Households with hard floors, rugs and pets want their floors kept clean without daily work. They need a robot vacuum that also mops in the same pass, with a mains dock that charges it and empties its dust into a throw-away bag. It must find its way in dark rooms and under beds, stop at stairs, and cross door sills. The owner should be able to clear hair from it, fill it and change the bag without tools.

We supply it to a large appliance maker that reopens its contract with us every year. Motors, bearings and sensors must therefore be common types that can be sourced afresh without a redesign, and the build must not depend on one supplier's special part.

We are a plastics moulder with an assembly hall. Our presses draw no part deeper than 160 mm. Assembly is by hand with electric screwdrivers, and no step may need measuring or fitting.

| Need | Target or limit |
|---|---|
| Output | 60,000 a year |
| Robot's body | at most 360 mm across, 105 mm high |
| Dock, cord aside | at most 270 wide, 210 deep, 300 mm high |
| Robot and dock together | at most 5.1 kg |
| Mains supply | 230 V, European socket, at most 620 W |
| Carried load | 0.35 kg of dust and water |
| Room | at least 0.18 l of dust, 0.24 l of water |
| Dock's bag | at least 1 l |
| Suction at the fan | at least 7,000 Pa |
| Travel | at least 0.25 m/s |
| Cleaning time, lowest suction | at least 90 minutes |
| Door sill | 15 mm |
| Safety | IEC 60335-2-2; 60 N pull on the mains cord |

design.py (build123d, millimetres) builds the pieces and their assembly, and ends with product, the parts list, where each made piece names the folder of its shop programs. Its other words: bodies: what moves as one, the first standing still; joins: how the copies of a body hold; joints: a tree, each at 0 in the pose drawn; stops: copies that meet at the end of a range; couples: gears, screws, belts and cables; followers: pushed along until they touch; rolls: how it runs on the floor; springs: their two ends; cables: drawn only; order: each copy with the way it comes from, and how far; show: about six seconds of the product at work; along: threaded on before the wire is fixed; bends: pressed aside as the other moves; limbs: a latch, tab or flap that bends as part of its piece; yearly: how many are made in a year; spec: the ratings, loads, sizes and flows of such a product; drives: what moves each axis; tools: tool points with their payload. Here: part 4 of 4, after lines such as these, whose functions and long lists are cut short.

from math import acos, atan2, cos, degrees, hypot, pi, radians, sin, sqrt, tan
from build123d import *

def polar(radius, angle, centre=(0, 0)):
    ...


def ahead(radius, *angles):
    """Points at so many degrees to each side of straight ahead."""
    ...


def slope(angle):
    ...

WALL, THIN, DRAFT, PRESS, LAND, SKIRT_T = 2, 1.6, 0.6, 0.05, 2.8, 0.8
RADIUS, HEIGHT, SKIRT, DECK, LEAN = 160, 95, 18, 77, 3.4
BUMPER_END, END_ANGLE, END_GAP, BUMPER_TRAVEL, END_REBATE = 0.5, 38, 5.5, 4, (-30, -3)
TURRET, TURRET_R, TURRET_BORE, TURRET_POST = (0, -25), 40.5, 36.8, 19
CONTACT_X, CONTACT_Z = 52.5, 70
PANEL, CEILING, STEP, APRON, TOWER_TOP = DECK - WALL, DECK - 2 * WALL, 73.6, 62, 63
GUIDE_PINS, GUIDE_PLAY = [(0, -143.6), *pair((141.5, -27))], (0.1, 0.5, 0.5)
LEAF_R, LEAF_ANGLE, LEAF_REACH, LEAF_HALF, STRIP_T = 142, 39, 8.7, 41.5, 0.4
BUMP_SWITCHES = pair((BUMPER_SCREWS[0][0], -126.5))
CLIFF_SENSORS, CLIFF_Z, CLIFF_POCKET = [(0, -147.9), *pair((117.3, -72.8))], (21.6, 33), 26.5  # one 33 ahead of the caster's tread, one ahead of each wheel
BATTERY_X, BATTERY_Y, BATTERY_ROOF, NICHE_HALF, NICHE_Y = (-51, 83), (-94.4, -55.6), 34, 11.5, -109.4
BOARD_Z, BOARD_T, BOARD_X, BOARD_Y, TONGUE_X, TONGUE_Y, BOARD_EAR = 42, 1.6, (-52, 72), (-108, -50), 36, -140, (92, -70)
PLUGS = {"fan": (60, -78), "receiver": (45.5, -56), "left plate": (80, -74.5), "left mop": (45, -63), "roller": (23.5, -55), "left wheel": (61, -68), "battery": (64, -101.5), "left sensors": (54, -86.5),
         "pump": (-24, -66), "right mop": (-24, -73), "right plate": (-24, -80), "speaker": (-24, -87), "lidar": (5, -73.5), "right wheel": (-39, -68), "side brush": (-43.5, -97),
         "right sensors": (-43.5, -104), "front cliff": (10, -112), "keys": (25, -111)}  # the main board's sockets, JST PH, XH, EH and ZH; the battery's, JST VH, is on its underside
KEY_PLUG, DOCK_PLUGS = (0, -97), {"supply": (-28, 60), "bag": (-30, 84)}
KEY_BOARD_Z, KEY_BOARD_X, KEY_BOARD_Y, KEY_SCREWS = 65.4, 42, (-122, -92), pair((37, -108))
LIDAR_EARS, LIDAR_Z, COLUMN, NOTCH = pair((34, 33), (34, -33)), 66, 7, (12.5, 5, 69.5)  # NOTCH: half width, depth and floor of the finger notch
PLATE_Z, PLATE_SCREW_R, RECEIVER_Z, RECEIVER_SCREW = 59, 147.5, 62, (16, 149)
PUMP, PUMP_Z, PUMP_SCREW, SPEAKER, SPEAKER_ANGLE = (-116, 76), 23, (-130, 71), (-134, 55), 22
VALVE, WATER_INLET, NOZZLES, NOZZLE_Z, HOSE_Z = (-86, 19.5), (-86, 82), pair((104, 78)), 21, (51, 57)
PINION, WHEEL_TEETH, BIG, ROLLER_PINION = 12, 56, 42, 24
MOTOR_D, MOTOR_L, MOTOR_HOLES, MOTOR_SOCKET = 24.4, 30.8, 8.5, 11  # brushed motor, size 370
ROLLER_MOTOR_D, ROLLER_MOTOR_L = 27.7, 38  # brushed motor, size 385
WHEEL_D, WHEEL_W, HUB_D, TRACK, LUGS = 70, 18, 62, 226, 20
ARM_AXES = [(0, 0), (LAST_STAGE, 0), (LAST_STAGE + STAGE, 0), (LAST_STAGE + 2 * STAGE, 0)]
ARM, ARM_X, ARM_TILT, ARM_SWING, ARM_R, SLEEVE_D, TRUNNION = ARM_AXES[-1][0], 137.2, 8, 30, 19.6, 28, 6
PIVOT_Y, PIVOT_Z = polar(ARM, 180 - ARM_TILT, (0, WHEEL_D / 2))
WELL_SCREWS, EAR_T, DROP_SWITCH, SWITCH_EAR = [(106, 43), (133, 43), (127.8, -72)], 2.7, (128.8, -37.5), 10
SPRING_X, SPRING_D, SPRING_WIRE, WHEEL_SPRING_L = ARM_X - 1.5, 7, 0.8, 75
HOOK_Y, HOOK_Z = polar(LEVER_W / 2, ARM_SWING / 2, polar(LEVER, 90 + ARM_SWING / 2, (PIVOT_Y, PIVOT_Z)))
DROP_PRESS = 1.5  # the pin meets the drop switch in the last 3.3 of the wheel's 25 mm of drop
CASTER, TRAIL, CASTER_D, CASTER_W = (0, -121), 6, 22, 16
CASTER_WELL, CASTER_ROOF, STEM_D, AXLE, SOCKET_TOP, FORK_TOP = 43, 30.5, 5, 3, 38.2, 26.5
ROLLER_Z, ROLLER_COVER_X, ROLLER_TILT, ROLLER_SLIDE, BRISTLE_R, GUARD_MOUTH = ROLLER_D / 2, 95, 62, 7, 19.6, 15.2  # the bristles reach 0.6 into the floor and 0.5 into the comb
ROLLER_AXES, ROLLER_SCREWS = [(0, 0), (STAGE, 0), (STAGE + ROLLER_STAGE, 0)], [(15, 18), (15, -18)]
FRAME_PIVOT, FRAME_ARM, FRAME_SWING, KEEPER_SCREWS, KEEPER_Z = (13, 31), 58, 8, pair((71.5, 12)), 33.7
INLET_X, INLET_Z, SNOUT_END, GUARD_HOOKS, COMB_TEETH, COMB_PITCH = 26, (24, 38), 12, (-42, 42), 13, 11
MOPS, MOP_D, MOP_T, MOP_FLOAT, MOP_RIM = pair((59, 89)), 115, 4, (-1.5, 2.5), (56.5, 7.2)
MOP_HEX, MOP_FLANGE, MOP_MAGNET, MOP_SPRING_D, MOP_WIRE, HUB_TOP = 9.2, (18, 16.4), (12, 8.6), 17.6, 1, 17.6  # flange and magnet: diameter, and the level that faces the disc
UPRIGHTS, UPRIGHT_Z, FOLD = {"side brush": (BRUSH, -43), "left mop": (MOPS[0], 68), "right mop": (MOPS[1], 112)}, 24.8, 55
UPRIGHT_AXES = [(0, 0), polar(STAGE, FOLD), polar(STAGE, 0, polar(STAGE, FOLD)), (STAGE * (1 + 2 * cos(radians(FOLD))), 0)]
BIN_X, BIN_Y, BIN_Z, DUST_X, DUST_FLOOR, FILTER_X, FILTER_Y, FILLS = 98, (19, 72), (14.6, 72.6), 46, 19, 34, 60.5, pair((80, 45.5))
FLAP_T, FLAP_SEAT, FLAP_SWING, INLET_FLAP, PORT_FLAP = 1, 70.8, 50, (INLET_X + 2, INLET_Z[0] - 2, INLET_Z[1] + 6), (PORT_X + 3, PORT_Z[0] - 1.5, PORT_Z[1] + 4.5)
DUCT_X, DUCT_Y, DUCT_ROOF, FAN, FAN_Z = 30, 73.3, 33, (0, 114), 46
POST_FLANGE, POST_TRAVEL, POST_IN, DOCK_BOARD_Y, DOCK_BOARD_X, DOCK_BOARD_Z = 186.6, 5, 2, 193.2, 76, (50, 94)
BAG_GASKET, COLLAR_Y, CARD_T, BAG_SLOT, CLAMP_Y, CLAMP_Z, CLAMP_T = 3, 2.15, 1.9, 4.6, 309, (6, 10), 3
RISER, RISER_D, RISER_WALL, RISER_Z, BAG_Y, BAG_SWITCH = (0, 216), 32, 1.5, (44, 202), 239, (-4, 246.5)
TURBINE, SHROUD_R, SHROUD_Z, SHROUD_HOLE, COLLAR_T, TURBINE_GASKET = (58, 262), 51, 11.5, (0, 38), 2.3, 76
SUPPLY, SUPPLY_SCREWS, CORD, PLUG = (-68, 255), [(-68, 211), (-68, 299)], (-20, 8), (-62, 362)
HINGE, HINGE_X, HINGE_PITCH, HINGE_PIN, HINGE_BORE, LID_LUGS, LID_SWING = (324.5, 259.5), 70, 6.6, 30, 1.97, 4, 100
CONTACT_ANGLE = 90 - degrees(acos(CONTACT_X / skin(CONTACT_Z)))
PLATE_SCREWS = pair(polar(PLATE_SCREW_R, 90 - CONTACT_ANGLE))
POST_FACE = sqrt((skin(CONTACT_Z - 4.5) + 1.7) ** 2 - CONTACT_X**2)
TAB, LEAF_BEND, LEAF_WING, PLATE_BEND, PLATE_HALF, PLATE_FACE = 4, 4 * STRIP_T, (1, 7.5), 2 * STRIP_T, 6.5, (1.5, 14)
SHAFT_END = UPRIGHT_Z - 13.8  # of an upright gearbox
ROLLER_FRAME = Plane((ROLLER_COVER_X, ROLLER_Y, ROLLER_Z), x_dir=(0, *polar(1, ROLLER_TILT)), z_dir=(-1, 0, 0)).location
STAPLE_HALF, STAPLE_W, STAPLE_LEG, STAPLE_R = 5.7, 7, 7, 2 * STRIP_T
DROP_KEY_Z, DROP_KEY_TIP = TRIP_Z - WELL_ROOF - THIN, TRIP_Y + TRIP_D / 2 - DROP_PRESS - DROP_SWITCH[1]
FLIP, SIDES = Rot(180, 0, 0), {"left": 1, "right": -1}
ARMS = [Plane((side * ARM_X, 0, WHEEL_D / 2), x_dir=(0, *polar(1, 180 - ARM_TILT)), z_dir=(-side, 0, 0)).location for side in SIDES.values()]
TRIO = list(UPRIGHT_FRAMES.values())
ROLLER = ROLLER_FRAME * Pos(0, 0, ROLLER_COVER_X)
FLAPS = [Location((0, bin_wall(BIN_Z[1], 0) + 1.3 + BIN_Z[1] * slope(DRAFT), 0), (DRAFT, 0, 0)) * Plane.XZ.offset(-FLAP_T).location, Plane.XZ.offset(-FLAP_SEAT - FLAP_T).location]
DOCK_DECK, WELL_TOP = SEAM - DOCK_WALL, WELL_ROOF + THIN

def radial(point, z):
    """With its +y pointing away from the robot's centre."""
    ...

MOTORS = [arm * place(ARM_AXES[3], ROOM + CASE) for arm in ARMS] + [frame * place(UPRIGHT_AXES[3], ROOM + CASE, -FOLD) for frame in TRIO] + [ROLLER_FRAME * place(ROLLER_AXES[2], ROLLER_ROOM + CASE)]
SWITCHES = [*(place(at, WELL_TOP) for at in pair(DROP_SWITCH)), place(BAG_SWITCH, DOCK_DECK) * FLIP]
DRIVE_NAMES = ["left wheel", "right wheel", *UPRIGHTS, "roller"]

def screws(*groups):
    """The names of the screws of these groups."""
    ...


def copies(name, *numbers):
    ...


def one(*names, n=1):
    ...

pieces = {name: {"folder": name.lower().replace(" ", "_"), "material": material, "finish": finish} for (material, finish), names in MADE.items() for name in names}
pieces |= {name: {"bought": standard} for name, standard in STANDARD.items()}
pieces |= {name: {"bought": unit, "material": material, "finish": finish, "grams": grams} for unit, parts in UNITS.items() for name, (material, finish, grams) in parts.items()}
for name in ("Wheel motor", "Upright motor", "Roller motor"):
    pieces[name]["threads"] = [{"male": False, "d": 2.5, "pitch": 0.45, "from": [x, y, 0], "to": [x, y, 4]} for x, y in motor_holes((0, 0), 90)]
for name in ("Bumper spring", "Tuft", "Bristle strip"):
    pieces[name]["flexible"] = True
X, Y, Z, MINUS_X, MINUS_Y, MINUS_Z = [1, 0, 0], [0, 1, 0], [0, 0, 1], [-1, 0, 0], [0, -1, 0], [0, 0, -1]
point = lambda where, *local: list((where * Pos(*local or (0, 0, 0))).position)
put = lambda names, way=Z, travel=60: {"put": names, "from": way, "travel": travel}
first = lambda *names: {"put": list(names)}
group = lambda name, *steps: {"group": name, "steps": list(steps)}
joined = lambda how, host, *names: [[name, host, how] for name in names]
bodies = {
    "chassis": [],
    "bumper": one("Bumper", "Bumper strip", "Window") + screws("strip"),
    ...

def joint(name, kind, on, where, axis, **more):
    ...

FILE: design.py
joints = [
    joint("bumper", "slide", "chassis", (*GUIDE_PINS[0], STEP - 1), Y, range=[0, BUMPER_TRAVEL]),  # an off-centre knock also turns it about its middle pin
    joint("top panel", "slide", "chassis", (*TURRET, PANEL), Z, range=[0, 110], loose=True),  # four pairs of magnets hold it on
    joint("bin", "slide", "chassis", (0, sum(BIN_Y) / 2, BIN_Z[0]), Z, range=[0, 70], comes_out=True, holds_by="hand", after={"top panel": 110}),  # its weight and the panel keep it in its bay
    joint("caster", "hinge", "chassis", (*CASTER, CASTER_ROOF), Z),  # it also pulls out past its O-ring, which is a catch and no seal
    joint("caster roller", "hinge", "caster", (0, CASTER[1] + TRAIL, CASTER_D / 2), X),
    joint("roller frame", "hinge", "chassis", (0, *FRAME_PIVOT), MINUS_X, range=[0, FRAME_SWING], holds_by="load"),
    joint("roller", "hinge", "roller frame", point(ROLLER), MINUS_X),  # the roller only slips onto its gear's hexagon
    joint("roller gear", "hinge", "roller frame", point(ROLLER_FRAME, *ROLLER_AXES[1], 4), MINUS_X),
    joint("roller motor", "hinge", "roller frame", point(MOTORS[5]), MINUS_X),
    joint("lidar", "hinge", "chassis", (*TURRET, LIDAR_Z), Z),
    joint("fan", "hinge", "chassis", (*FAN, FAN_Z + 18), Z),
    joint("dock", "slide", "chassis", (0, RADIUS, DUCT_ROOF), Y, range=[0, 360], loose=True),  # the dock stands by itself and the robot drives away from it
    joint("dock lid", "hinge", "dock", (0, *HINGE), MINUS_X, range=[0, LID_SWING]),  # two pairs of magnets hold it shut
    joint("bag", "slide", "dock", (0, BAG_Y + COLLAR_Y + CARD_T / 2, 220), Z, range=[0, 150], comes_out=True, holds_by="hand", after={"dock lid": LID_SWING}),  # the shut lid keeps it down
    joint("bag key", "slide", "dock", (*BAG_SWITCH, DOCK_DECK), Z, range=[0, 1.5]),
    joint("turbine", "hinge", "dock", (*TURBINE, 60), Z),
]
stops = [{"joint": "bumper", "at": end, "between": one("Bumper", "Top shell")} for end in (0, BUMPER_TRAVEL)]
stops += [{"joint": "dock lid", "at": end, "between": one("Dock lid", "Dock rim")} for end in (0, LID_SWING)]
stops += [{"joint": "roller frame", "at": 0, "between": one("Roller frame", "Chassis")}, {"joint": "roller frame", "at": FRAME_SWING, "between": one("Roller frame", "Pivot keeper")}]
couples = [{"follows": "roller gear", "drive": "roller", "ratio": -BIG / PINION, "between": ["Compound gear-11", "Output gear-4"]},
           {"follows": "roller motor", "drive": "roller gear", "ratio": -BIG / ROLLER_PINION, "between": ["Roller pinion-1", "Compound gear-11"]}]
drives = [{"joint": "roller", "by": one("Roller motor", "Roller motor shaft"), "rated": 0.06, "peak": 0.25, "speed": 7200},
          {"joint": "lidar", "by": one("Lidar", "Lidar head"), "rated": 0.003, "peak": 0.01, "speed": 1800},
          {"joint": "fan", "by": one("Fan", "Fan impeller"), "rated": 0.013, "peak": 0.02, "speed": 168000},
          {"joint": "turbine", "by": one("Turbine", "Turbine impeller"), "rated": 0.1, "peak": 0.2, "speed": 216000}]
joins = [*joined("glue", "Bumper-1", "Window-1"), *joined("glue", "Top shell-1", *copies("Magnet", 1, 2, 3, 4)), *joined("glue", "Top panel-1", *copies("Magnet", 5, 6, 7, 8)),
         *joined("press", "Caster fork-1", "Caster stem-1", "Caster axle-1"), *joined("weld", "Brush hub-1", *copies("Tuft", 1, 2, 3)),
         *joined("glue", "Brush hub-1", "Mop magnet-3"), *joined("magnet", "Mop magnet-3", *screws("side brush")),
         *joined("snap", "Roller frame-1", "Roller guard-1"), *joined("glue", "Roller frame-1", "Sleeve-1"), *joined("glue", "Roller guard-1", "Guard lip-1"), *joined("press", "Roller cover-1", "Roller pin-1"),
         *joined("press", "Roller core-1", "Roller stub-1"), *joined("glue", "Roller core-1", *copies("Roller blade", 1, 2, 3), *copies("Bristle strip", 1, 2, 3)), *joined("press", "Roller motor shaft-1", "Roller pinion-1"),
         *joined("press", "Roller case-1", "Bearing outer ring-6"), *joined("press", "Output gear-4", "Bearing inner ring-6"),
         *joined("weld", "Bin-1", "Tank bottom-1"), *joined("press", "Bin-1", *one("Bin lid gasket", "Tank valve"), *copies("Fill plug", 1, 2)), *joined("glue", "Bin lid-1", "Bin lid gasket-1"), *joined("glue", "Bin-1", *one("Inlet flap", "Discharge flap")),
         *joined("glue", "Fan seat-1", *one("Bin gasket", "Fan gasket")), *joined("glue", "Exhaust duct-1", "Muffler-1"), *joined("glue", "Chassis-1", *copies("Cliff sensor", 1, 2, 3)),
         *joined("glue", "Bag holder-1", "Bag gasket-1"), *joined("glue", "Dock board-1", "Beam baffle-1"),
         *joined("weld", "Upper housing-1", "Dock rim-1"), *joined("glue", "Dock lid-1", "Lid gasket-1", *copies("Magnet", 11, 12)), *joined("glue", "Dock rim-1", *copies("Magnet", 9, 10)),
         *joined("press", "Dock rim-1", *copies("Hinge pin", 1, 2)), *joined("glue", "Dock panel-1", *one("Mouth seal", "Elbow")),
         *joined("glue", "Riser-1", *one("Upper housing", "Bag holder")), *joined("glue", "Lower housing-1", "Exhaust filter-1"), *joined("press", "Lower housing-1", "Grommet-1"), *joined("rests", "Upper housing-1", "Turbine filter-1"),
         *joined("press", "Turbine-1", *one("Turbine mount", "Turbine collar")), *joined("glue", "Turbine collar-1", "Turbine gasket-1"), *joined("press", "Shroud-1", "Turbine mount-1"), *joined("glue", "Dock base-1", *copies("Foot", 1, 2, 3, 4))]
followers = [{"joint": "bag key", "between": one("Bag plunger", "Bag"), "toward": 1}]
limbs = [{"name": name.lower(), "of": name + "-1", "box": [[-half - 1, low - 1, -1], [half + 1, high - 4, FLAP_T + 1]], "at": point(frame, 0, high - 4, FLAP_T / 2), "axis": X, "range": [0, FLAP_SWING]}
         for name, frame, (half, low, high) in zip(("Inlet flap", "Discharge flap"), FLAPS, (INLET_FLAP, PORT_FLAP))]
springs, order = [], []


def gearbox(k, on, frame, axes, axis, output, last, motor, rated, peak, speed):
    """The bodies, joints and meshes of three-stage train k; returns its gears in the order they are stacked."""
    name, (second, before), pinion = DRIVE_NAMES[k], copies("Compound gear", 2 * k + 1, 2 * k + 2), f"Pinion-{k + 1}"
    chain = [(name, output), (name + " second gear", second), (name + " first gear", before), (name + " motor", pinion)]
    bodies.update({chain[1][0]: [second], chain[2][0]: [before], chain[3][0]: [motor[1], pinion]})
    joints.extend(joint(body, "hinge", on, point(frame, *centre, z), axis) for (body, _), centre, z in zip(chain, axes, (2, 4, 8, 16)))
    couples.extend({"follows": b, "drive": a, "ratio": -count / PINION, "between": [q, p]} for (a, p), (b, q), count in zip(chain, chain[1:], (last, BIG, BIG)))
    drives.append({"joint": name, "by": motor, "rated": rated, "peak": peak, "speed": speed})
    joins.extend(joined("press", motor[1], pinion) + joined("press", output, f"Bearing inner ring-{k + 1}"))
    return output, second, before


def motor_steps(k, motor, pinion, inward):
    outward = [-v for v in inward]
    return [put(motor, inward), put(screws(DRIVE_NAMES[k] + " motor"), outward, 25), put([pinion], outward, 25)]


for k, (side, sign) in enumerate(SIDES.items()):
    n, arm, wheel, inward = k + 1, side + " arm", DRIVE_NAMES[k], [-sign, 0, 0]
    case, cover, housing = one(*(f"{side.title()} {part}" for part in ("arm case", "arm cover", "wheel housing")))
    motor, pins, rings = one("Wheel motor", "Wheel motor shaft", n=n), copies("Gear pin", 2 * k + 1, 2 * k + 2), one("Bearing outer ring", "Bearing inner ring", n=n)
    bodies |= {arm: [case, cover, motor[0], rings[0], *pins, *screws(arm, wheel + " motor")], wheel: [*one("Wheel gear", "Wheel hub", "Tyre", n=n), rings[1], *screws(wheel)],
               side + " drop key": [f"Drop plunger-{n}"], side + " bumper key": [f"Bumper plunger-{n}"], side + " post": one("Post", "Dock contact", n=n)}
    joints += [joint(arm, "hinge", "chassis", (sign * TRACK / 2, PIVOT_Y, PIVOT_Z), MINUS_X, range=[0, ARM_SWING], lifted=True),
               joint(side + " drop key", "slide", "chassis", point(SWITCHES[k], 0, -6, DROP_KEY_Z), Y, range=[0, DROP_PRESS + 0.5]),
               joint(side + " bumper key", "slide", "chassis", (*BUMP_SWITCHES[k], APRON - 4), Y, range=[0, BUMPER_TRAVEL + 0.5]),
               joint(side + " post", "slide", "dock", (sign * CONTACT_X, POST_FLANGE, CONTACT_Z), Y, range=[-POST_IN, POST_TRAVEL - POST_IN])]
    gears = gearbox(k, arm, ARMS[k], ARM_AXES, X, f"Wheel gear-{n}", WHEEL_TEETH, motor, 0.14, 0.5, 480)
    stops += [{"joint": arm, "at": end, "between": [case, housing]} for end in (0, ARM_SWING)]
    stops += [{"joint": side + " post", "at": end, "between": [f"Post-{n}", other]} for end, other in ((-POST_IN, "Dock panel-1"), (POST_TRAVEL - POST_IN, "Dock board-1"))]
    followers += [{"joint": side + " drop key", "between": [f"Drop plunger-{n}", case], "toward": -1}, {"joint": side + " bumper key", "between": [f"Bumper plunger-{n}", "Bumper-1"], "toward": -1},
                  {"joint": side + " post", "between": one("Dock contact", "Charging plate", n=n), "toward": -1}]
    leaf = radial(ahead(LEAF_R, LEAF_ANGLE)[k], APRON)
    springs += [{"copy": f"Wheel spring-{n}", "from": ["chassis", [sign * SPRING_X, HOOK_Y + WHEEL_SPRING_L, HOOK_Z]], "to": [arm, [sign * SPRING_X, HOOK_Y, HOOK_Z]]},
                {"copy": f"Post spring-{n}", "from": ["dock", [sign * CONTACT_X, DOCK_BOARD_Y, CONTACT_Z]], "to": [side + " post", [sign * CONTACT_X, POST_FACE + 5, CONTACT_Z]]},
                {"copy": f"Bumper spring-{n}", "from": ["chassis", point(leaf)], "to": ["bumper", point(leaf, -sign * LEAF_HALF, LEAF_REACH, -6)]}]
    joins += [*joined("press", cover, *pins), *joined("press", case, rings[0]), *joined("overmould", f"Wheel hub-{n}", f"Tyre-{n}"), *joined("overmould", f"Dock contact-{n}", f"Post-{n}")]
    order += [group(side + " case", first(case), put(rings, [sign, 0, 0], 20), *motor_steps(k, motor, f"Pinion-{n}", inward)),
              group(side + " tyre", first(f"Wheel hub-{n}"), put([f"Tyre-{n}"], inward, 25)),
              group(arm, first(cover), put(pins, inward, 20), *(put([gear], inward, 25) for gear in gears), put([f"@{side} case"], inward, 35), put(screws(arm), inward, 20), put([f"@{side} tyre"], inward, 45), put(screws(wheel), inward, 25)),
              group(side + " post", first(f"Dock contact-{n}"), put([f"Post-{n}"], Y, 15))]

upright_steps, mop_steps = [], []
for k, name in enumerate(UPRIGHTS, 2):
    n = k - 1
    motor, pins, rings, (case, cover) = one("Upright motor", "Upright motor shaft", n=n), copies("Gear pin", 2 * k + 1, 2 * k + 2), one("Bearing outer ring", "Bearing inner ring", n=k + 1), one("Gear case", "Gear cover", n=n)
    gears = gearbox(k, "chassis", TRIO[n - 1], UPRIGHT_AXES, Z, f"Output gear-{n}", BIG, motor, 0.1, 0.4, 960)
    joins += [*joined("press", cover, *pins, rings[0])]
    order += [group(name + " case", first(case), *motor_steps(k, motor, f"Pinion-{k + 1}", Z)),
              group(name + " drive", first(cover), put(rings), put(pins), *(put([gear]) for gear in gears), put([f"@{name} case"]))]
    upright_steps += [put([f"@{name} drive"]), put(screws(name + " case"))]
    if "mop" in name:
        stem, magnet, coil, disc, hooks, cloth = one("Mop stem", "Mop magnet", "Mop spring", "Mop disc", "Hook disc", "Mop pad", n=n - 1)
        floating, centre = name + " disc", MOPS[n - 2]
        bodies |= {name: [stem, magnet, coil, f"Output gear-{n}", rings[1], *screws(name)], floating: [disc, hooks, cloth]}
        joints += [joint(floating, "slide", name, (*centre, SHAFT_END + 1), Z, range=list(MOP_FLOAT), holds_by="load", lifted=True)]
        stops += [{"joint": floating, "at": end, "between": [disc, other]} for end, other in zip(MOP_FLOAT, (magnet, stem))]
        springs += [{"copy": coil, "from": [name, [*centre, MOP_FLANGE[1]]], "to": [floating, [*centre, MOP_T + THIN]]}]
        joins += [*joined("glue", disc, hooks), *joined("glue", stem, magnet), *joined("magnet", magnet, *screws(name))]  # the hexagons drive the disc; the magnet only keeps it on
        order += [group(name, first(disc), put([coil], Z, 20), put([stem], Z, 20), put([magnet], MINUS_Z, 20), put([hooks, cloth], MINUS_Z, 10))]
        mop_steps += [put(screws(name), MINUS_Z, 20), put(["@" + name], MINUS_Z, 25)]

order += [
    group("caster", first("Caster fork-1"), put(["Caster stem-1"], MINUS_Z, 40), put(["Caster roller-1"], MINUS_Z, 25), put(["Caster axle-1"], X, 30), put(["Stem ring-1"], Z, 10)),
    group("roller", first("Roller core-1"), put(copies("Roller blade", 1, 2, 3) + copies("Bristle strip", 1, 2, 3), X, 165), put(["Roller stub-1"], MINUS_X, 15), put(["Roller cap-1"], MINUS_X, 15)),
    group("roller case", first("Roller case-1"), put(one("Bearing outer ring", "Bearing inner ring", n=6), X, 20), *motor_steps(5, one("Roller motor", "Roller motor shaft"), "Roller pinion-1", MINUS_X)),
    group("roller cover", first("Roller cover-1"), put(["Roller pin-1"], MINUS_X, 15)),
    group("roller unit", first("Roller frame-1"), put(["@roller case"], X), put(["Output gear-4"], X, 30), put(["Compound gear-11"], X, 20), put(["@roller cover"], X, 20),
          put(screws("roller case"), X, 25), put(["Sleeve-1"], Y, 15)),
    group("guard", first("Roller guard-1"), put(["Guard lip-1"], MINUS_Z, 10)),
    group("fan seat", first("Fan seat-1"), put(["Fan gasket-1"], Z, 10)),
    group("fan", first(*one("Fan", "Fan impeller")), put(["Exhaust duct-1"], X, 15), put(["Muffler-1"], X, 50)),
    group("top shell", first("Top shell-1"), put(copies("Magnet", 1, 2, 3, 4), Z, 10),
          put(["Key pad-1"], MINUS_Z), put(["Key board-1"], MINUS_Z), put(screws("keys"), MINUS_Z), put(copies("Bumper spring", 1, 2), MINUS_Z), put(screws("leaves"), MINUS_Z),
          *(put([f"Charging plate-{n}"], [*polar(1, 90 - side * CONTACT_ANGLE), 0], 25) for n, side in ((1, 1), (2, -1))), put(screws("plates"), MINUS_Z),
          {"put": ["Homing receiver-1"], "path": [[0, -8, 0], [0, 0, -60]]}, put(screws("receiver"), MINUS_Z)),
    group("bumper", first("Bumper-1"), put(["Window-1"], Y, 30)),
    group("brush", first("Brush hub-1"), put(copies("Tuft", 1, 2, 3), MINUS_Z, 10), put(["Mop magnet-3"], MINUS_Z, 10)),
    group("bin lid", first("Bin lid-1"), put(["Bin lid gasket-1"], MINUS_Z, 10)),
    group("bin", first("Bin-1"), put(["Tank bottom-1"], MINUS_Z, 10), put(["Tank valve-1"], Y, 10), put(["Discharge flap-1"], Y, 10), {"put": ["Inlet flap-1"], "path": [[0, 5, 0], [0, 0, 60]]},
          put(["Filter-1"]), put(["@bin lid"], Z, 10), put(copies("Fill plug", 1, 2), Z, 10)),
    group("top panel", first("Top panel-1"), put(copies("Magnet", 5, 6, 7, 8), MINUS_Z, 10)),
    group("dock board", first("Dock board-1"), put(["Beam baffle-1"], MINUS_Y, 10)),
    group("bag holder", first("Bag holder-1"), put(["Bag gasket-1"], Y, 15)),
    group("dock panel", first("Dock panel-1"), put(["Mouth seal-1"], MINUS_Y, 15), put(["@left post"], Y), put(["@right post"], Y), put(copies("Post spring", 1, 2), Y), put(["@dock board"], Y, 20), put(screws("dock board"), Y, 20),
          put(["Elbow-1"], Y, 30)),
    group("lower housing", first("Lower housing-1"), {"put": ["Exhaust filter-1"], "path": [[-5, 0, 0], [0, 0, -90]]}, put(one("Bag switch", "Bag plunger"), MINUS_Z, 125), put(screws("bag"), MINUS_Z, 125), put(["Grommet-1"], MINUS_Z, 20)),
    group("lid", first("Dock lid-1"), put(["Lid gasket-1"], MINUS_Z, 15), put(copies("Magnet", 11, 12), MINUS_Z, 15)),
    group("dock", first("Dock base-1"), put(copies("Foot", 1, 2, 3, 4), MINUS_Z, 10), put(["@dock panel"], Z, 120), put(screws("panel"), Y, 12), put(["Supply-1"], Z, 120), put(screws("supply"), Z, 120),
          put(["Cord clamp-1"], Z, 120), put(screws("clamp"), Z, 120),
          put(["Shroud-1"], Z, 120), put(screws("shroud"), Z, 120), put(["Turbine mount-1"], Z, 120), put(one("Turbine", "Turbine impeller"), Z, 120), put(["Turbine collar-1"], Z, 20), put(["Turbine gasket-1"], Z, 10),
          put(["@lower housing"], Z, 130), put(["Indicator strip-1"], Z, 30), put(["Upper housing-1"], Z, 20), put(screws("dock"), MINUS_Z, 130), put(["Riser-1"], Z, 220), put(["@bag holder"], Z, 80),
          put(["Turbine filter-1"], Z, 150), put(["Dock rim-1"], Z, 10), put(copies("Magnet", 9, 10), Z, 10), put(["Bag-1"], Z, 150), put(["@lid"], Z, 20),
          put(["Hinge pin-1"], X, 35), put(["Hinge pin-2"], MINUS_X, 35), put(["Plug-1"], Y, 20)),
    first("Chassis-1"), put(["@caster"], MINUS_Z), put(copies("Counterweight", 1, 2)), put(screws("weights")),
    put(copies("Cliff sensor", 1, 2, 3)), put(["Water inlet-1"]), put(screws("inlet")), put(["Pump-1"]), put(screws("pump")), put(["Speaker-1"]), put(screws("speaker")),
    put(["@roller unit"], Z, 80), {"put": copies("Pivot keeper", 1, 2), "path": [[0, 0, 1], [0, 7, 0], [0, 0, 60]]}, put(screws("keepers")),
    put(["@left arm"], Z, 80), put(["@right arm"], Z, 80), put(one("Left wheel housing", "Right wheel housing")), put(screws("housings")), put(copies("Wheel spring", 1, 2), Z, 20),
    *(put(one("Drop switch", "Drop plunger", n=n), Z, 25) for n in (1, 2)), put(screws("drop"), Z, 25),
    *upright_steps,
    put(["Tunnel roof-1"]), put(["@fan seat"]), put(["Bin gasket-1"]), put(["@fan"]), put(screws("fan", "exhaust")),
    *(put(one("Bumper switch", "Bumper plunger", n=n)) for n in (1, 2)), put(screws("bump")), put(["Main board-1"]), put(screws("board")),
    put(one("Lidar", "Lidar head")), put(["Turret cap-1"]), put(screws("lidar")),  # all but the shell's own four leads are plugged in the open; those reach their sockets with the shell held 100 up
    put(["@top shell"], Z, 70), put(screws("towers"), MINUS_Z, 70),
    put(["@bumper"], Z, 70), put(["Bumper strip-1"], MINUS_Z, 30), put(screws("strip"), MINUS_Z, 30),
    put(["Battery-1"], MINUS_Z), put(["Battery cover-1"], MINUS_Z, 20), put(screws("battery"), MINUS_Z, 30),
    {"put": ["@roller"], "path": [[-ROLLER_SLIDE, 0, 0], [0, 0, -60]]}, put(["@guard"], MINUS_Z, 25),
    put(screws("side brush"), MINUS_Z, 25), put(["@brush"], MINUS_Z, 25), *mop_steps,
    put(["@bin"], Z, 90), put(["@top panel"], Z, 30), put(["@dock"], Y, 40),
]


def lead(d, finish, on, *corners, end=None):
    """Wires side by side in a bundle d across, one for each finish; straight runs, bent to a radius of over three diameters. end: the body that carries the far end."""
    corners, count = [Vector(corner) for corner in corners], len(finish)
    ways = [(b - a).normalized() for a, b in zip(corners, corners[1:])]
    wire = d * sin(pi / count) / (1 + sin(pi / count)) if count > 1 else d
    across = ways[0].cross(Vector(0, 0, 1) if abs(ways[0].Z) < 0.9 else Vector(0, 1, 0)).normalized() * (d - wire) / 2
    stations = [(corners[0], ways[0], across)]
    for corner, before, after in zip(corners[1:], ways, ways[1:]):
        angle = before.get_angle(after)
        back = (3.2 * max(wire, d / 2) + (d - wire) / 2) * slope(angle / 2)
        stations += [(corner - before * back, before, across)]
        across = across.rotate(Axis((0, 0, 0), before.cross(after)), angle)
        stations += [(corner + after * back, after, across)]
    stations += [(corners[-1], ways[-1], across)]
    hosts = [on] * (len(stations) - 1) + [end or on]
    return [{"d": round(wire, 1), "finish": colour, "through": [[host, [round(v, 2) for v in centre + offset.rotate(Axis((0, 0, 0), way), 360 * k / count)], [round(v, 3) for v in way]]
                                                                for host, (centre, way, offset) in zip(hosts, stations)]} for k, colour in enumerate(finish)]


def loom(plug, cores, z, *corners, d=2, pin=0, end=None):
    """Wires that rise from a socket of the main board to the height z, and run on."""
    x, y = PLUGS[plug]
    return lead(d, cores, "chassis", (x + pin, y, BOARD_Z + BOARD_T), (x + pin, y, z), *corners, end=end)


def rear_loom(plug, cores, side, lane, turn, *corners, d=2.2):
    """One of the four looms that lie side by side over each wheel housing, as far back as y = turn."""
    x, lift = side * LANES[lane], max(d - 2.6, 0) / 2
    return loom(plug, cores, 64, (side * 92, -58 - 3 * lane, 64), (x, -45 - 2.6 * lane, LANE_Z - 0.7), (x, -36, LANE_Z + lift), (x, turn, LANE_Z + lift), *corners, d=d)


def motor_socket(k, *outs):
    """Points on the line that leads into motor k's socket."""
    return [point(MOTORS[k], -MOTOR_SOCKET - out, 0, MOTOR_L + 1.3) for out in (*outs, 0)]


LANES, LANE_Z = (126.8, 129.6, 131.7, 133.6), 70.2
CORES = [colour + " rubber" for colour in ("red", "black", "yellow", "white", "blue")]
BATTERY_PLUG = PLUGS["battery"]
PLATE_TAGS = [point(radial(at, PLATE_Z), 0, -TAB, -STRIP_T) for at in PLATE_SCREWS]
SUPPLY_SOCKETS = [(SUPPLY[0] + 31, SUPPLY[1] + y, SHROUD_Z + 16) for y in (-26, 4, 26)]
BOARD_BACK, (BAG_PLUG_X, BAG_PLUG_Z) = DOCK_BOARD_Y + BOARD_T, DOCK_PLUGS["bag"]

# Rails
#   230 V, 2.7 A   plug, cord, supply (4 A fuse); its relay, closed by the dock board only with a bag in, feeds the turbine
#   20 V, 1.2 A    supply, dock board (switched on when the robot is there and the turbine is off), posts, charging plates, the main board's charger chip, which needs neither pack nor processor to start
#   14.4 V, 7 A    battery (protection board, thermistor), the main board's fuse and main switch (on by the start key, off by the processor); all motors but the pump's
#   5 V, 1.5 A     step-down converter on the main board: lidar, pump, speaker amplifier, the 3.3 V regulator
#   3.3 V, 0.6 A   regulator on the main board: processor, mapping and Wi-Fi module, encoders, cliff sensors, infrared emitters, homing receiver, keys
# Loads and inputs, each on the main board's socket of its name
#   wheels, 1.5 A peak each: an H-bridge each, with encoder and drop switch on the same socket; a hanging wheel opens its switch, which stops the drives
#   roller 3 A peak, side brush and mops 1.2 A peak each: a low-side MOSFET each, with a shunt that the processor reads, and a resettable fuse;  pump 0.2 A: a MOSFET
#   fan 3.5 A: its own driver, over two cores of AWG 24 and two XH contacts a pole, with PWM and speed lines
#   lidar: serial line to the mapping module;  cliff sensors and bumper switches: the three sensor sockets;  keys, homing receiver, speaker: their own
cables = [
    *lead(4, CORES[:3], "chassis", (BATTERY_PLUG[0] - 8, BATTERY_Y[0] + 0.7, 21), (*BATTERY_PLUG, 18), (*BATTERY_PLUG, BOARD_Z)),
    *loom("roller", CORES[:2], 54, (34, -34, 54), (34, -10, 46), point(MOTORS[5], -7.5, 0, ROLLER_MOTOR_L + 2.6), d=2.6, end="roller frame"),
    *loom("side brush", CORES[:2], 71, *motor_socket(2, 12)),
    *loom("lidar", CORES[:4], LIDAR_Z - 10.5, (-16, -68, LIDAR_Z - 10.5), (-16, -56.5, LIDAR_Z - 10.5), (-5, -56.5, LIDAR_Z - 10.5)),
    *loom("keys", CORES, 56.5, (PLUGS["keys"][0], -131, 56.5), (-31, -131, 56.5), (-31, KEY_PLUG[1], 56.5), (*KEY_PLUG, 56.5), (*KEY_PLUG, KEY_BOARD_Z), d=2.2),  # a service loop, 155 long
    *loom("front cliff", CORES[:3], 52.5, (*CLIFF_SENSORS[0], 52.5), (*CLIFF_SENSORS[0], CLIFF_Z[1]), d=1.7),
    *rear_loom("fan", CORES[:2] + CORES[:4], 1, 0, 64, (98, 90, 70.6), (50, 96, 68.5), (38, FAN[1], FAN_Z + 20), (22, FAN[1], FAN_Z + 20), d=3.4),
    *rear_loom("receiver", CORES[:4], 1, 1, 65.5, (98, 94, LANE_Z), (56, 101, 68.5), (6, 134, 68.5), (4, 147, RECEIVER_Z + 2), d=1.9),
    *rear_loom("left mop", CORES[:2], 1, 2, 66.5, (98, 97.5, LANE_Z), (48, 103, 71), *motor_socket(3, 13)),
    *rear_loom("left plate", CORES[:1], 1, 3, 67.5, (98, 100.5, LANE_Z), (57, 105, 66), PLATE_TAGS[0], d=1.4),
    *rear_loom("pump", CORES[:2], -1, 0, 56, (PUMP[0] - 4, PUMP[1] - 4, LANE_Z), (PUMP[0] - 4, PUMP[1] - 4, 63)),
    *rear_loom("right mop", CORES[:2], -1, 1, 75, *motor_socket(4, 18)),
    *rear_loom("right plate", CORES[1:2], -1, 2, 77, (-88, 100, 66), (-56, 106, 63), PLATE_TAGS[1], d=1.4),
    *rear_loom("speaker", CORES[:2], -1, 3, 38, (-140, 57, LANE_Z), (-140, 57, 60), d=1.8),
    # water: from the tank to the pump, and from the pump to a nozzle over each mop; silicone hoses 2 x 3, which go on over their barbs
    *lead(3, ["clear"], "chassis", (VALVE[0], PUMP[1], VALVE[1] + 7), (VALVE[0], PUMP[1], HOSE_Z[0]), (NOZZLES[1][0] + 7, PUMP[1], HOSE_Z[0])),
    *lead(3, ["clear"], "chassis", (NOZZLES[1][0] + 7, NOZZLES[1][1], HOSE_Z[1]), (*NOZZLES[0], HOSE_Z[1]), (*NOZZLES[0], NOZZLE_Z)),
    *lead(3, ["clear"], "chassis", (*NOZZLES[1], 44), (*NOZZLES[1], NOZZLE_Z)),
    # dock: two-core cord, the turbine's mains leads, the board's supply, the bag switch
    *lead(5, ["white rubber"], "dock", SUPPLY_SOCKETS[1], (CORD[0], *SUPPLY_SOCKETS[1][1:]), (CORD[0], 300, CORD[1]), (CORD[0], PLUG[1], CORD[1]), (*PLUG, 7)),
    *lead(4.4, ["brown rubber", "blue rubber"], "dock", SUPPLY_SOCKETS[2], (-28, *SUPPLY_SOCKETS[2][1:]), (-6, TURBINE[1], SHROUD_HOLE[1]), (TURBINE[0] - 37, TURBINE[1], SHROUD_HOLE[1])),
    *lead(2.8, CORES[:3], "dock", SUPPLY_SOCKETS[0], (DOCK_PLUGS["supply"][0], *SUPPLY_SOCKETS[0][1:]), (DOCK_PLUGS["supply"][0], SUPPLY_SOCKETS[0][1], DOCK_PLUGS["supply"][1]),
          (DOCK_PLUGS["supply"][0], BOARD_BACK, DOCK_PLUGS["supply"][1])),
    *lead(2, CORES[1:3], "dock", (BAG_SWITCH[0] - 3, BAG_SWITCH[1], DOCK_DECK - 4), (BAG_PLUG_X, BAG_SWITCH[1], DOCK_DECK - 4), (BAG_PLUG_X, 215, BAG_PLUG_Z), (BAG_PLUG_X, BOARD_BACK, BAG_PLUG_Z)),
]
for k, (side, sign) in enumerate(SIDES.items()):
    socket, switch_y, post_x = point(MOTORS[k], 8.6, 0, MOTOR_L + 4.5), BUMP_SWITCHES[k][1] - 7.5, sign * CONTACT_X
    cables += [
        *loom(side + " wheel", CORES, 57, (sign * 76, socket[1], 57), (sign * 76, *socket[1:]), socket, d=2.7, end=side + " arm"),
        *loom(side + " wheel", CORES[1:3], 55, (sign * 80, DROP_SWITCH[1] - 4.2, WELL_TOP + 5.2), (sign * (DROP_SWITCH[0] - 3), DROP_SWITCH[1] - 4.2, WELL_TOP + 5.2), d=1.6, pin=4),
        *loom(side + " sensors", CORES[:3], 53, (*CLIFF_SENSORS[k + 1], 53), (*CLIFF_SENSORS[k + 1], CLIFF_Z[1]), d=1.7, pin=sign * 2),
        *loom(side + " sensors", CORES[1:3], 58, (sign * 38, -120, 58), (sign * 38, switch_y, 58), (BUMP_SWITCHES[k][0] - sign * 6.5, switch_y, 58), d=1.6, pin=-sign * 3),
        *lead(1.2, [CORES[k]], "dock", (post_x, DOCK_BOARD_Y, CONTACT_Z + STAPLE_HALF), (post_x, POST_FLANGE, CONTACT_Z + STAPLE_HALF), (post_x + sign * 3, 176, CONTACT_Z + 4.6),
              (post_x - sign * 3, 166, CONTACT_Z + 4.6), (post_x, POST_FACE + 7.4, CONTACT_Z + STAPLE_HALF), end=side + " post"),
    ]

DUST_ROOM, DISCS = [0, sum(BIN_Y) / 2, sum(BIN_Z) / 2], [side + " mop disc" for side in SIDES]
RUN, SPIN = 260, {"side brush": 1, "left mop": 1, "right mop": -1, "roller": -3, "lidar": 2, "fan": 8}


def working(roll, turns):
    return {"roll": roll, "dock": roll, **{name: 360 * turns * rate for name, rate in SPIN.items()}}

product = {
    "name": "Robot vacuum and mop with self-emptying dock",
    "yearly": 60000,
    "pieces": pieces, "bodies": bodies, "joins": joins, "joints": joints, "stops": stops, "couples": couples, "followers": followers, "limbs": limbs, "springs": springs, "drives": drives, "cables": cables, "order": order,
    "bends": [["Sleeve-1", "Bin-1"], ["Sleeve-1", "Tank bottom-1"], ["Mouth seal-1", "Top shell-1"], *([strip, "Roller frame-1"] for strip in copies("Bristle strip", 1, 2, 3)), *([leaf, "Bumper-1"] for leaf in copies("Bumper spring", 1, 2)),
              *([tuft, other] for tuft in copies("Tuft", 1, 2, 3) for other in copies("Bristle strip", 1, 2, 3) + copies("Roller blade", 1, 2, 3))],
    "rolls": {"along": MINUS_Y, "wheels": [["left wheel", "Tyre-1"], ["right wheel", "Tyre-2"], ["caster roller", "Caster roller-1"]]},
    "tools": [{"on": "Bin-1", "at": DUST_ROOM, "payload_kg": 0.35}],
    "show": [{"move": {"inlet flap": FLAP_SWING}, "seconds": 0.1}, {"move": working(RUN, 3), "seconds": 2.3, "steady": True},
             {"move": {"bumper": BUMPER_TRAVEL, "roller frame": FRAME_SWING, **dict.fromkeys(DISCS, MOP_FLOAT[1])}, "seconds": 0.3}, {"move": {"bumper": 0, "roller frame": 0, **dict.fromkeys(DISCS, 0), "caster": 180}, "seconds": 0.4},
             {"move": working(0, 6), "seconds": 2.2, "steady": True}, {"move": {"turbine": 3600, "discharge flap": FLAP_SWING}, "seconds": 0.5, "steady": True},
             {"move": {"inlet flap": 0, "discharge flap": 0, "dock lid": LID_SWING}, "seconds": 0.8}],
    "spec": {"grams": 5100, "volts": 230, "watts": 620, "flows": [  # mass of robot and dock together
        {"of": "air", "in": [0, SNOUT_END - 5, sum(INLET_Z) / 2], "out": DUST_ROOM, "open": {"inlet flap": FLAP_SWING}, "shut": {"inlet flap": 0}, "bore": 8},
        {"of": "air", "in": DUST_ROOM, "out": [*RISER, RISER_Z[1]], "open": {"discharge flap": FLAP_SWING}, "shut": {"discharge flap": 0}, "bore": 5}]},
}
